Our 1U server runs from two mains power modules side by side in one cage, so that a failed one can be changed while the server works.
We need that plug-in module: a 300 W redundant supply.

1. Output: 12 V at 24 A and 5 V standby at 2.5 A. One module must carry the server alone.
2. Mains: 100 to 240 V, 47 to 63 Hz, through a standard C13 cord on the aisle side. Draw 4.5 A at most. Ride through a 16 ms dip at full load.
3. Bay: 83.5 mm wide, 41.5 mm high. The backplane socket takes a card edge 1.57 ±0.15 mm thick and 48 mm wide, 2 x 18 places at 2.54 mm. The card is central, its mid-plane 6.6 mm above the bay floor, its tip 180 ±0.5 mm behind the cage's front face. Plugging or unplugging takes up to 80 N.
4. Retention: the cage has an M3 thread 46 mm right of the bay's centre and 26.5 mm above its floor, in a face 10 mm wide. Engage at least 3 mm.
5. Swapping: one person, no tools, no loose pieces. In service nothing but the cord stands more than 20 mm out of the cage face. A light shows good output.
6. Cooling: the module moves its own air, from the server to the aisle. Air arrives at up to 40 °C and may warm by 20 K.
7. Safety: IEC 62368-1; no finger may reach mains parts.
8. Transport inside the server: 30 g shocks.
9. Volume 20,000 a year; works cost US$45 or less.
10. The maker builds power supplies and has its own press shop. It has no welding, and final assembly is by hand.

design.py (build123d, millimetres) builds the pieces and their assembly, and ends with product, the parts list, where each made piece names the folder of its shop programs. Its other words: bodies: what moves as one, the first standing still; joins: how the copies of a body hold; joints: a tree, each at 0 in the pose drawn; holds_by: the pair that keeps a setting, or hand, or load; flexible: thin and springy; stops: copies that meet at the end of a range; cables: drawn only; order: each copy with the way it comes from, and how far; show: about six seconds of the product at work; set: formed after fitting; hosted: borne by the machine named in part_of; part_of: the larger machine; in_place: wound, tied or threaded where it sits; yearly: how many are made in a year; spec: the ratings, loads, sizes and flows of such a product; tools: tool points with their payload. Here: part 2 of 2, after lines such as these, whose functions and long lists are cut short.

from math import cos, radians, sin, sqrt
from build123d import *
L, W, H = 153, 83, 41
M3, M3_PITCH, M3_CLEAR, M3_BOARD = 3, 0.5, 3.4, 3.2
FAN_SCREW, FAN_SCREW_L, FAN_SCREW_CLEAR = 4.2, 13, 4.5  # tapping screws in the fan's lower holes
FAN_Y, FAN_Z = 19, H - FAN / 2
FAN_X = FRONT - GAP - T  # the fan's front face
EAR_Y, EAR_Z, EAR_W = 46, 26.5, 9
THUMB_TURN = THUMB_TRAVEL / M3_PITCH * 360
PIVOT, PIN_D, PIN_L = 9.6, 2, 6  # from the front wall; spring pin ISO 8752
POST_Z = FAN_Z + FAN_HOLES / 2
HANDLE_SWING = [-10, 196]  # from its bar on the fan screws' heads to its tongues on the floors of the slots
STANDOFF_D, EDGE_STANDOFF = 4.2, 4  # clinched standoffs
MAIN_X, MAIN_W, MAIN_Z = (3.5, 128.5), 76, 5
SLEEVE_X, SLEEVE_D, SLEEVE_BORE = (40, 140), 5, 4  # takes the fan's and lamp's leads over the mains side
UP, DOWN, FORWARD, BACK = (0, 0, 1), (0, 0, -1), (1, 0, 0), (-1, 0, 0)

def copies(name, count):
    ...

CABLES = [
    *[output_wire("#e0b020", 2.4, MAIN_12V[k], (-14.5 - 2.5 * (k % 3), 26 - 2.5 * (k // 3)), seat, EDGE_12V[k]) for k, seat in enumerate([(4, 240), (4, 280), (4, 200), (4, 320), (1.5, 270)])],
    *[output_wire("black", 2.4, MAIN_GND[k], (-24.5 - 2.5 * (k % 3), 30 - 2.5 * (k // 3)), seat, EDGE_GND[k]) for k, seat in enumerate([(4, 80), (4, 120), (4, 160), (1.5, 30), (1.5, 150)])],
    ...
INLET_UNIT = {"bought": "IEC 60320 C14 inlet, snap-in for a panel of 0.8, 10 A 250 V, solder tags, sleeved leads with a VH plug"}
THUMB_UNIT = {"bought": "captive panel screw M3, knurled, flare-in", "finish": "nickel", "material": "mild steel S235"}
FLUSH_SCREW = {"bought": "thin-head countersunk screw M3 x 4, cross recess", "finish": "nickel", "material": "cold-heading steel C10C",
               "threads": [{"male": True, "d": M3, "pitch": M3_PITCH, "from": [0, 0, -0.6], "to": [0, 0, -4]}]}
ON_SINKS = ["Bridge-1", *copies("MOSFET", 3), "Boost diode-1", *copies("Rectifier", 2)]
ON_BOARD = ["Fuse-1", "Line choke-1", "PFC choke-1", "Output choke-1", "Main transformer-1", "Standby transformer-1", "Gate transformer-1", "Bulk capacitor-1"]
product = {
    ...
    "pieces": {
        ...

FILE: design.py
        "Inlet": {**INLET_UNIT, "finish": "black plastic", "material": "PA6 V0"},
        "Mains pin": {**INLET_UNIT, "finish": "nickel", "material": "brass C260"},
        "Earth pin": {**INLET_UNIT, "finish": "nickel", "material": "brass C260"},
        "Status LED": {"bought": "snap-in panel LED 5 mm green 20 mA, leads with a PH plug", "finish": "#1f4d2c plastic", "material": "PC V0"},
        "Screw ferrule": {**THUMB_UNIT, "set": True},
        "Thumb screw": THUMB_UNIT,

        "Cover screw": FLUSH_SCREW,
        "Bracket screw": FLUSH_SCREW,
        **{name: {"bought": "ISO7045 M3x6", "finish": "nickel"} for name in ("Edge screw", "Board screw", "Sink screw", "Earth screw")},
        "Device screw": {"bought": "ISO7045 M3x8", "finish": "nickel"},
        "Post screw, thread lock": {"bought": "ISO7045 M3x25", "finish": "nickel"},  # bought with a locking patch on its thread
        "Fan screw": {"bought": f"TAPPING {FAN_SCREW}x{FAN_SCREW_L}", "finish": "nickel"},
        "Handle pin": {"bought": f"slotted spring pin ISO 8752 {PIN_D} x {PIN_L}", "finish": "nickel", "material": "stainless spring steel 301"},
        "Handle washer": {"bought": "DIN137 M2"},
        "Edge standoff": {"bought": f"STANDOFF M3x{EDGE_STANDOFF}"},
        "Main standoff": {"bought": f"self-clinching standoff M3 x {MAIN_Z} for sheet from 0.63", "finish": "zinc steel", "material": "mild steel S235",
                          "threads": [{"male": False, "d": M3, "pitch": M3_PITCH, "from": [0, 0, MAIN_Z], "to": [0, 0, 0]}]},
        "Earth washer": {"bought": "toothed lock washer DIN 6798 A 3.2", "finish": "zinc steel", "material": "spring steel"},
        "Earth lug": {"bought": "crimp ring terminal M3, 1 mm2", "finish": "tin", "material": "copper"},
        "Earth nut": {"bought": "ISO4032 M3"},
        "Cable tie": {"bought": "cable tie 2.5 x 100", "finish": "white plastic", "material": "PA6"},
        "Lead sleeve": {"bought": f"PVC sleeving 105 C 600 V, bore {SLEEVE_BORE}, wall 0.5", "finish": "black plastic", "material": "PVC", "flexible": True},
        "Fuse": {"bought": "ceramic fuse 5 x 20 T6.3A H 250 V, breaks 1500 A, soldered in by its leads", "finish": "black plastic", "grams": 2},
        "Sink sensor": {"bought": "PTC limit thermistor 100 ohm, switches at 110 C, insulated in an M3 ring lug, with leads", "finish": "tin", "material": "copper"},
        # Losses are at 100 V in and full load, as the mean of a kind: the PFC switch loses 5.7 W and each forward switch 2.3 W
        "Bridge": {"bought": "bridge rectifier GBU8K 800 V 8 A, loss 6 W", "finish": "black plastic", "grams": 4},
        "MOSFET": {"bought": "MOSFET 600 V 20 A 0.19 ohm, TO-220F, loss 3.5 W", "finish": "black plastic", "grams": 2},
        "Boost diode": {"bought": "SiC diode C3D06060F 600 V 6 A, TO-220F, loss 1.5 W", "finish": "black plastic", "grams": 2},
        "Rectifier": {"bought": "dual trench Schottky diode 60 V 40 A, 0.45 V at 12 A a leg, TO-220F, loss 5.5 W", "finish": "black plastic", "grams": 2},
        "Line choke": {"bought": "common-mode choke 2 x 4 mH 5 A", "finish": "copper", "grams": 14},
        "PFC choke": {"bought": "powder-core ring choke 500 uH 5 A", "finish": "copper", "grams": 40},
        "Output choke": {"bought": "powder-core ring choke 14 uH 25 A", "finish": "copper", "grams": 36},
        "Main transformer": {"bought": "forward transformer PQ32/25, 32:3 turns, reinforced insulation, core wrapped in three layers of tape", "finish": "#d9b421 plastic", "grams": 78},
        "Standby transformer": {"bought": "flyback transformer EEL19, 100:5:16 turns, 0.7 mH, bias wound next to the output, reinforced insulation, core wrapped in tape", "finish": "#d9b421 plastic", "grams": 11},
        "Gate transformer": {"bought": "gate drive transformer EE8, 1:1", "finish": "#d9b421 plastic", "grams": 2},
        "Bulk capacitor": {"bought": "electrolytic capacitor 220 uF 450 V 105 C, 25 x 30, snap-in", "finish": "#1c1c22 plastic", "grams": 24},
        "Card header": {"bought": "right-angle pin header 1 x 10, pitch 2", "finish": "black plastic", "grams": 1},
    },
    "bodies": {"case": [], "handle": ["Handle-1"], "rotor": ["Fan rotor-1"], "thumb screw": ["Thumb screw-1"]},
    "joins": [
        ["Screw ferrule-1", "Tray-1", "stake"],
        *[[name, "Tray-1", "press"] for name in copies("Main standoff", 5)],
        *[[name, "Bracket-1", "press"] for name in copies("Edge standoff", 2)],
        *[[pin, post, "press"] for pin, post in zip(copies("Handle pin", 2), copies("Post", 2))],  # a spring pin grips by its own spring
        *[[name, "Tray-1", "snap"] for name in ("Inlet-1", "Status LED-1")],
        *[[name, "Cover-1", "glue"] for name in ("Rating label-1", "Test label-1", "Baffle-1")],  # self-adhesive
        *[[name, "Main board-1", "solder"] for name in ON_SINKS + ON_BOARD + ["Card header-1"]],
        ["Card header-1", "Control card-1", "solder"],
        *[["Lead sleeve-1", name, "glue"] for name in ("Main transformer-1", "Fan frame-1")],  # a bead of silicone at each end
        *[[name, "Main board-1", "glue"] for name in ("PFC choke-1", "Bulk capacitor-1", "Control card-1")],  # silicone takes their weight off their leads
    ],
    "joints": [
        {"name": "handle", "type": "hinge", "on": "case", "moves": "handle", "at": [L + PIVOT, FAN_Y, POST_Z], "axis": [0, -1, 0], "range": HANDLE_SWING, "holds_by": ["Handle washer-1", "Handle-1"]},
        {"name": "fan", "type": "hinge", "on": "case", "moves": "rotor", "at": [FAN_X, FAN_Y, FAN_Z], "axis": [1, 0, 0]},
        # The thread that it enters is the cage's; the spring that holds it back is inside the unit
        {"name": "retain", "type": "screw", "on": "case", "moves": "thumb screw", "at": [L, EAR_Y, EAR_Z], "axis": [-1, 0, 0], "pitch": M3_PITCH, "range": [0, THUMB_TURN], "hosted": True},
    ],
    "stops": [{"joint": "handle", "at": at, "between": ["Handle-1", stop]} for at, stop in zip(HANDLE_SWING, ("Fan screw-1", "Post-1"))],
    "cables": CABLES,
    # Wires have no steps: the output wires are soldered into both boards before these are screwed down; inlet, fan and lamp plug in afterwards.
    # The sleeve goes over its leads before their plugs, and the semiconductors are set in thermal paste
    "order": [
        {"put": ["Tray-1"]},
        {"put": copies("Main standoff", 5), "from": DOWN, "travel": 8},
        {"put": ["Screw ferrule-1", "Thumb screw-1"], "from": FORWARD, "travel": 10},
        {"put": ["Status LED-1"], "from": FORWARD, "travel": 15},
        {"put": ["Fan frame-1", "Fan rotor-1"], "from": UP, "travel": 45},
        {"put": copies("Fan screw", 2), "from": FORWARD, "travel": 18},
        {"group": "grip", "steps": [{"put": ["Handle-1"]}, {"put": copies("Post", 2), "from": BACK, "travel": 10},
                                    {"put": copies("Handle washer", 2), "from": UP, "travel": 10}, {"put": copies("Handle pin", 2), "from": [0, -1, 0], "travel": 10}]},
        {"put": ["@grip"], "from": FORWARD, "travel": 20},
        {"put": copies("Post screw, thread lock", 2), "from": BACK, "travel": 28},
        {"put": ["Insulator-1"], "from": UP, "travel": 45},
        {"group": "primary", "steps": [{"put": ["Primary heat sink-1"]}, {"put": [*ON_SINKS[:5], "Sink sensor-1"], "from": [0, -1, 0], "travel": 15}, {"put": copies("Device screw", 8)[:6], "from": [0, -1, 0], "travel": 15}]},
        {"group": "secondary", "steps": [{"put": ["Secondary heat sink-1"]}, {"put": ON_SINKS[5:], "from": [0, -1, 0], "travel": 15}, {"put": copies("Device screw", 8)[6:], "from": [0, -1, 0], "travel": 15}]},
        {"group": "card", "steps": [{"put": ["Control card-1"]}, {"put": ["Card header-1"], "from": [0, 1, 0], "travel": 8}]},
        {"group": "board", "steps": [{"put": ["Main board-1"]}, *[{"put": [name], "from": UP, "travel": 40} for name in ("@primary", "@secondary", "@card")],
                                     {"put": copies("Sink screw", 4), "from": DOWN, "travel": 10}, {"put": ON_BOARD, "from": UP, "travel": 40}]},
        {"put": ["@board"], "from": UP, "travel": 45},
        {"put": copies("Board screw", 5), "from": UP, "travel": 45},
        {"put": ["Lead sleeve-1"], "from": UP, "travel": 10},
        {"put": ["Inlet-1", *copies("Mains pin", 2), "Earth pin-1"], "from": FORWARD, "travel": 30},
        {"put": ["Earth screw-1"], "from": FORWARD, "travel": 12},
        *[{"put": [name], "from": BACK, "travel": 12} for name in ("Earth washer-1", "Earth lug-1", "Earth nut-1")],
        {"group": "shelf", "steps": [{"put": ["Bracket-1"]}, {"put": copies("Edge standoff", 2), "from": DOWN, "travel": 8}]},
        {"put": ["@shelf"], "from": BACK, "travel": 10},
        {"put": copies("Bracket screw", 2), "from": BACK, "travel": 25},
        {"put": ["Edge board-1"], "from": UP, "travel": 40},
        {"put": copies("Edge screw", 2), "from": UP, "travel": 10},
        {"put": ["Cable tie-1"], "in_place": "tied"},
        {"group": "lid", "steps": [{"put": ["Cover-1"]}, {"put": ["Baffle-1"], "from": DOWN, "travel": 40}]},
        {"put": ["@lid"], "from": UP, "travel": 40},
        {"put": copies("Cover screw", 4)[:2], "from": [0, -1, 0], "travel": 8},
        {"put": copies("Cover screw", 4)[2:], "from": [0, 1, 0], "travel": 8},
        {"put": ["Rating label-1", "Test label-1"], "from": UP, "travel": 5},
    ],
    "show": [
        {"move": {"handle": 90}, "seconds": 1},
        {"move": {"retain": THUMB_TURN}, "seconds": 1.5},
        {"move": {"handle": 0}, "seconds": 0.8},
        {"light": True, "seconds": 0.5},
        {"move": {"fan": 2880}, "seconds": 2.5, "steady": True},
    ],
    "spec": {
        "volts": 230, "watts": 300, "size": [None, None, H], "grams": 720,  # it takes 100 to 240 V
        "mates": [["Inlet-1", "C14"], ["Tray-1", "fan 40 seat"]],
        "swap": {"pull": [1, 0, 0], "grip": "Handle-1", "release": "retain", "tools": False, "undo": ["Thumb screw-1"]},
        "air": {"in": [-1, 0, 0], "watts": 55, "rise": 18},
        "loads": [{"on": "Handle-1", "newtons": 80, "way": [1, 0, 0]}, {"on": "Edge board-1", "newtons": 80, "way": [1, 0, 0]}],
    },
}
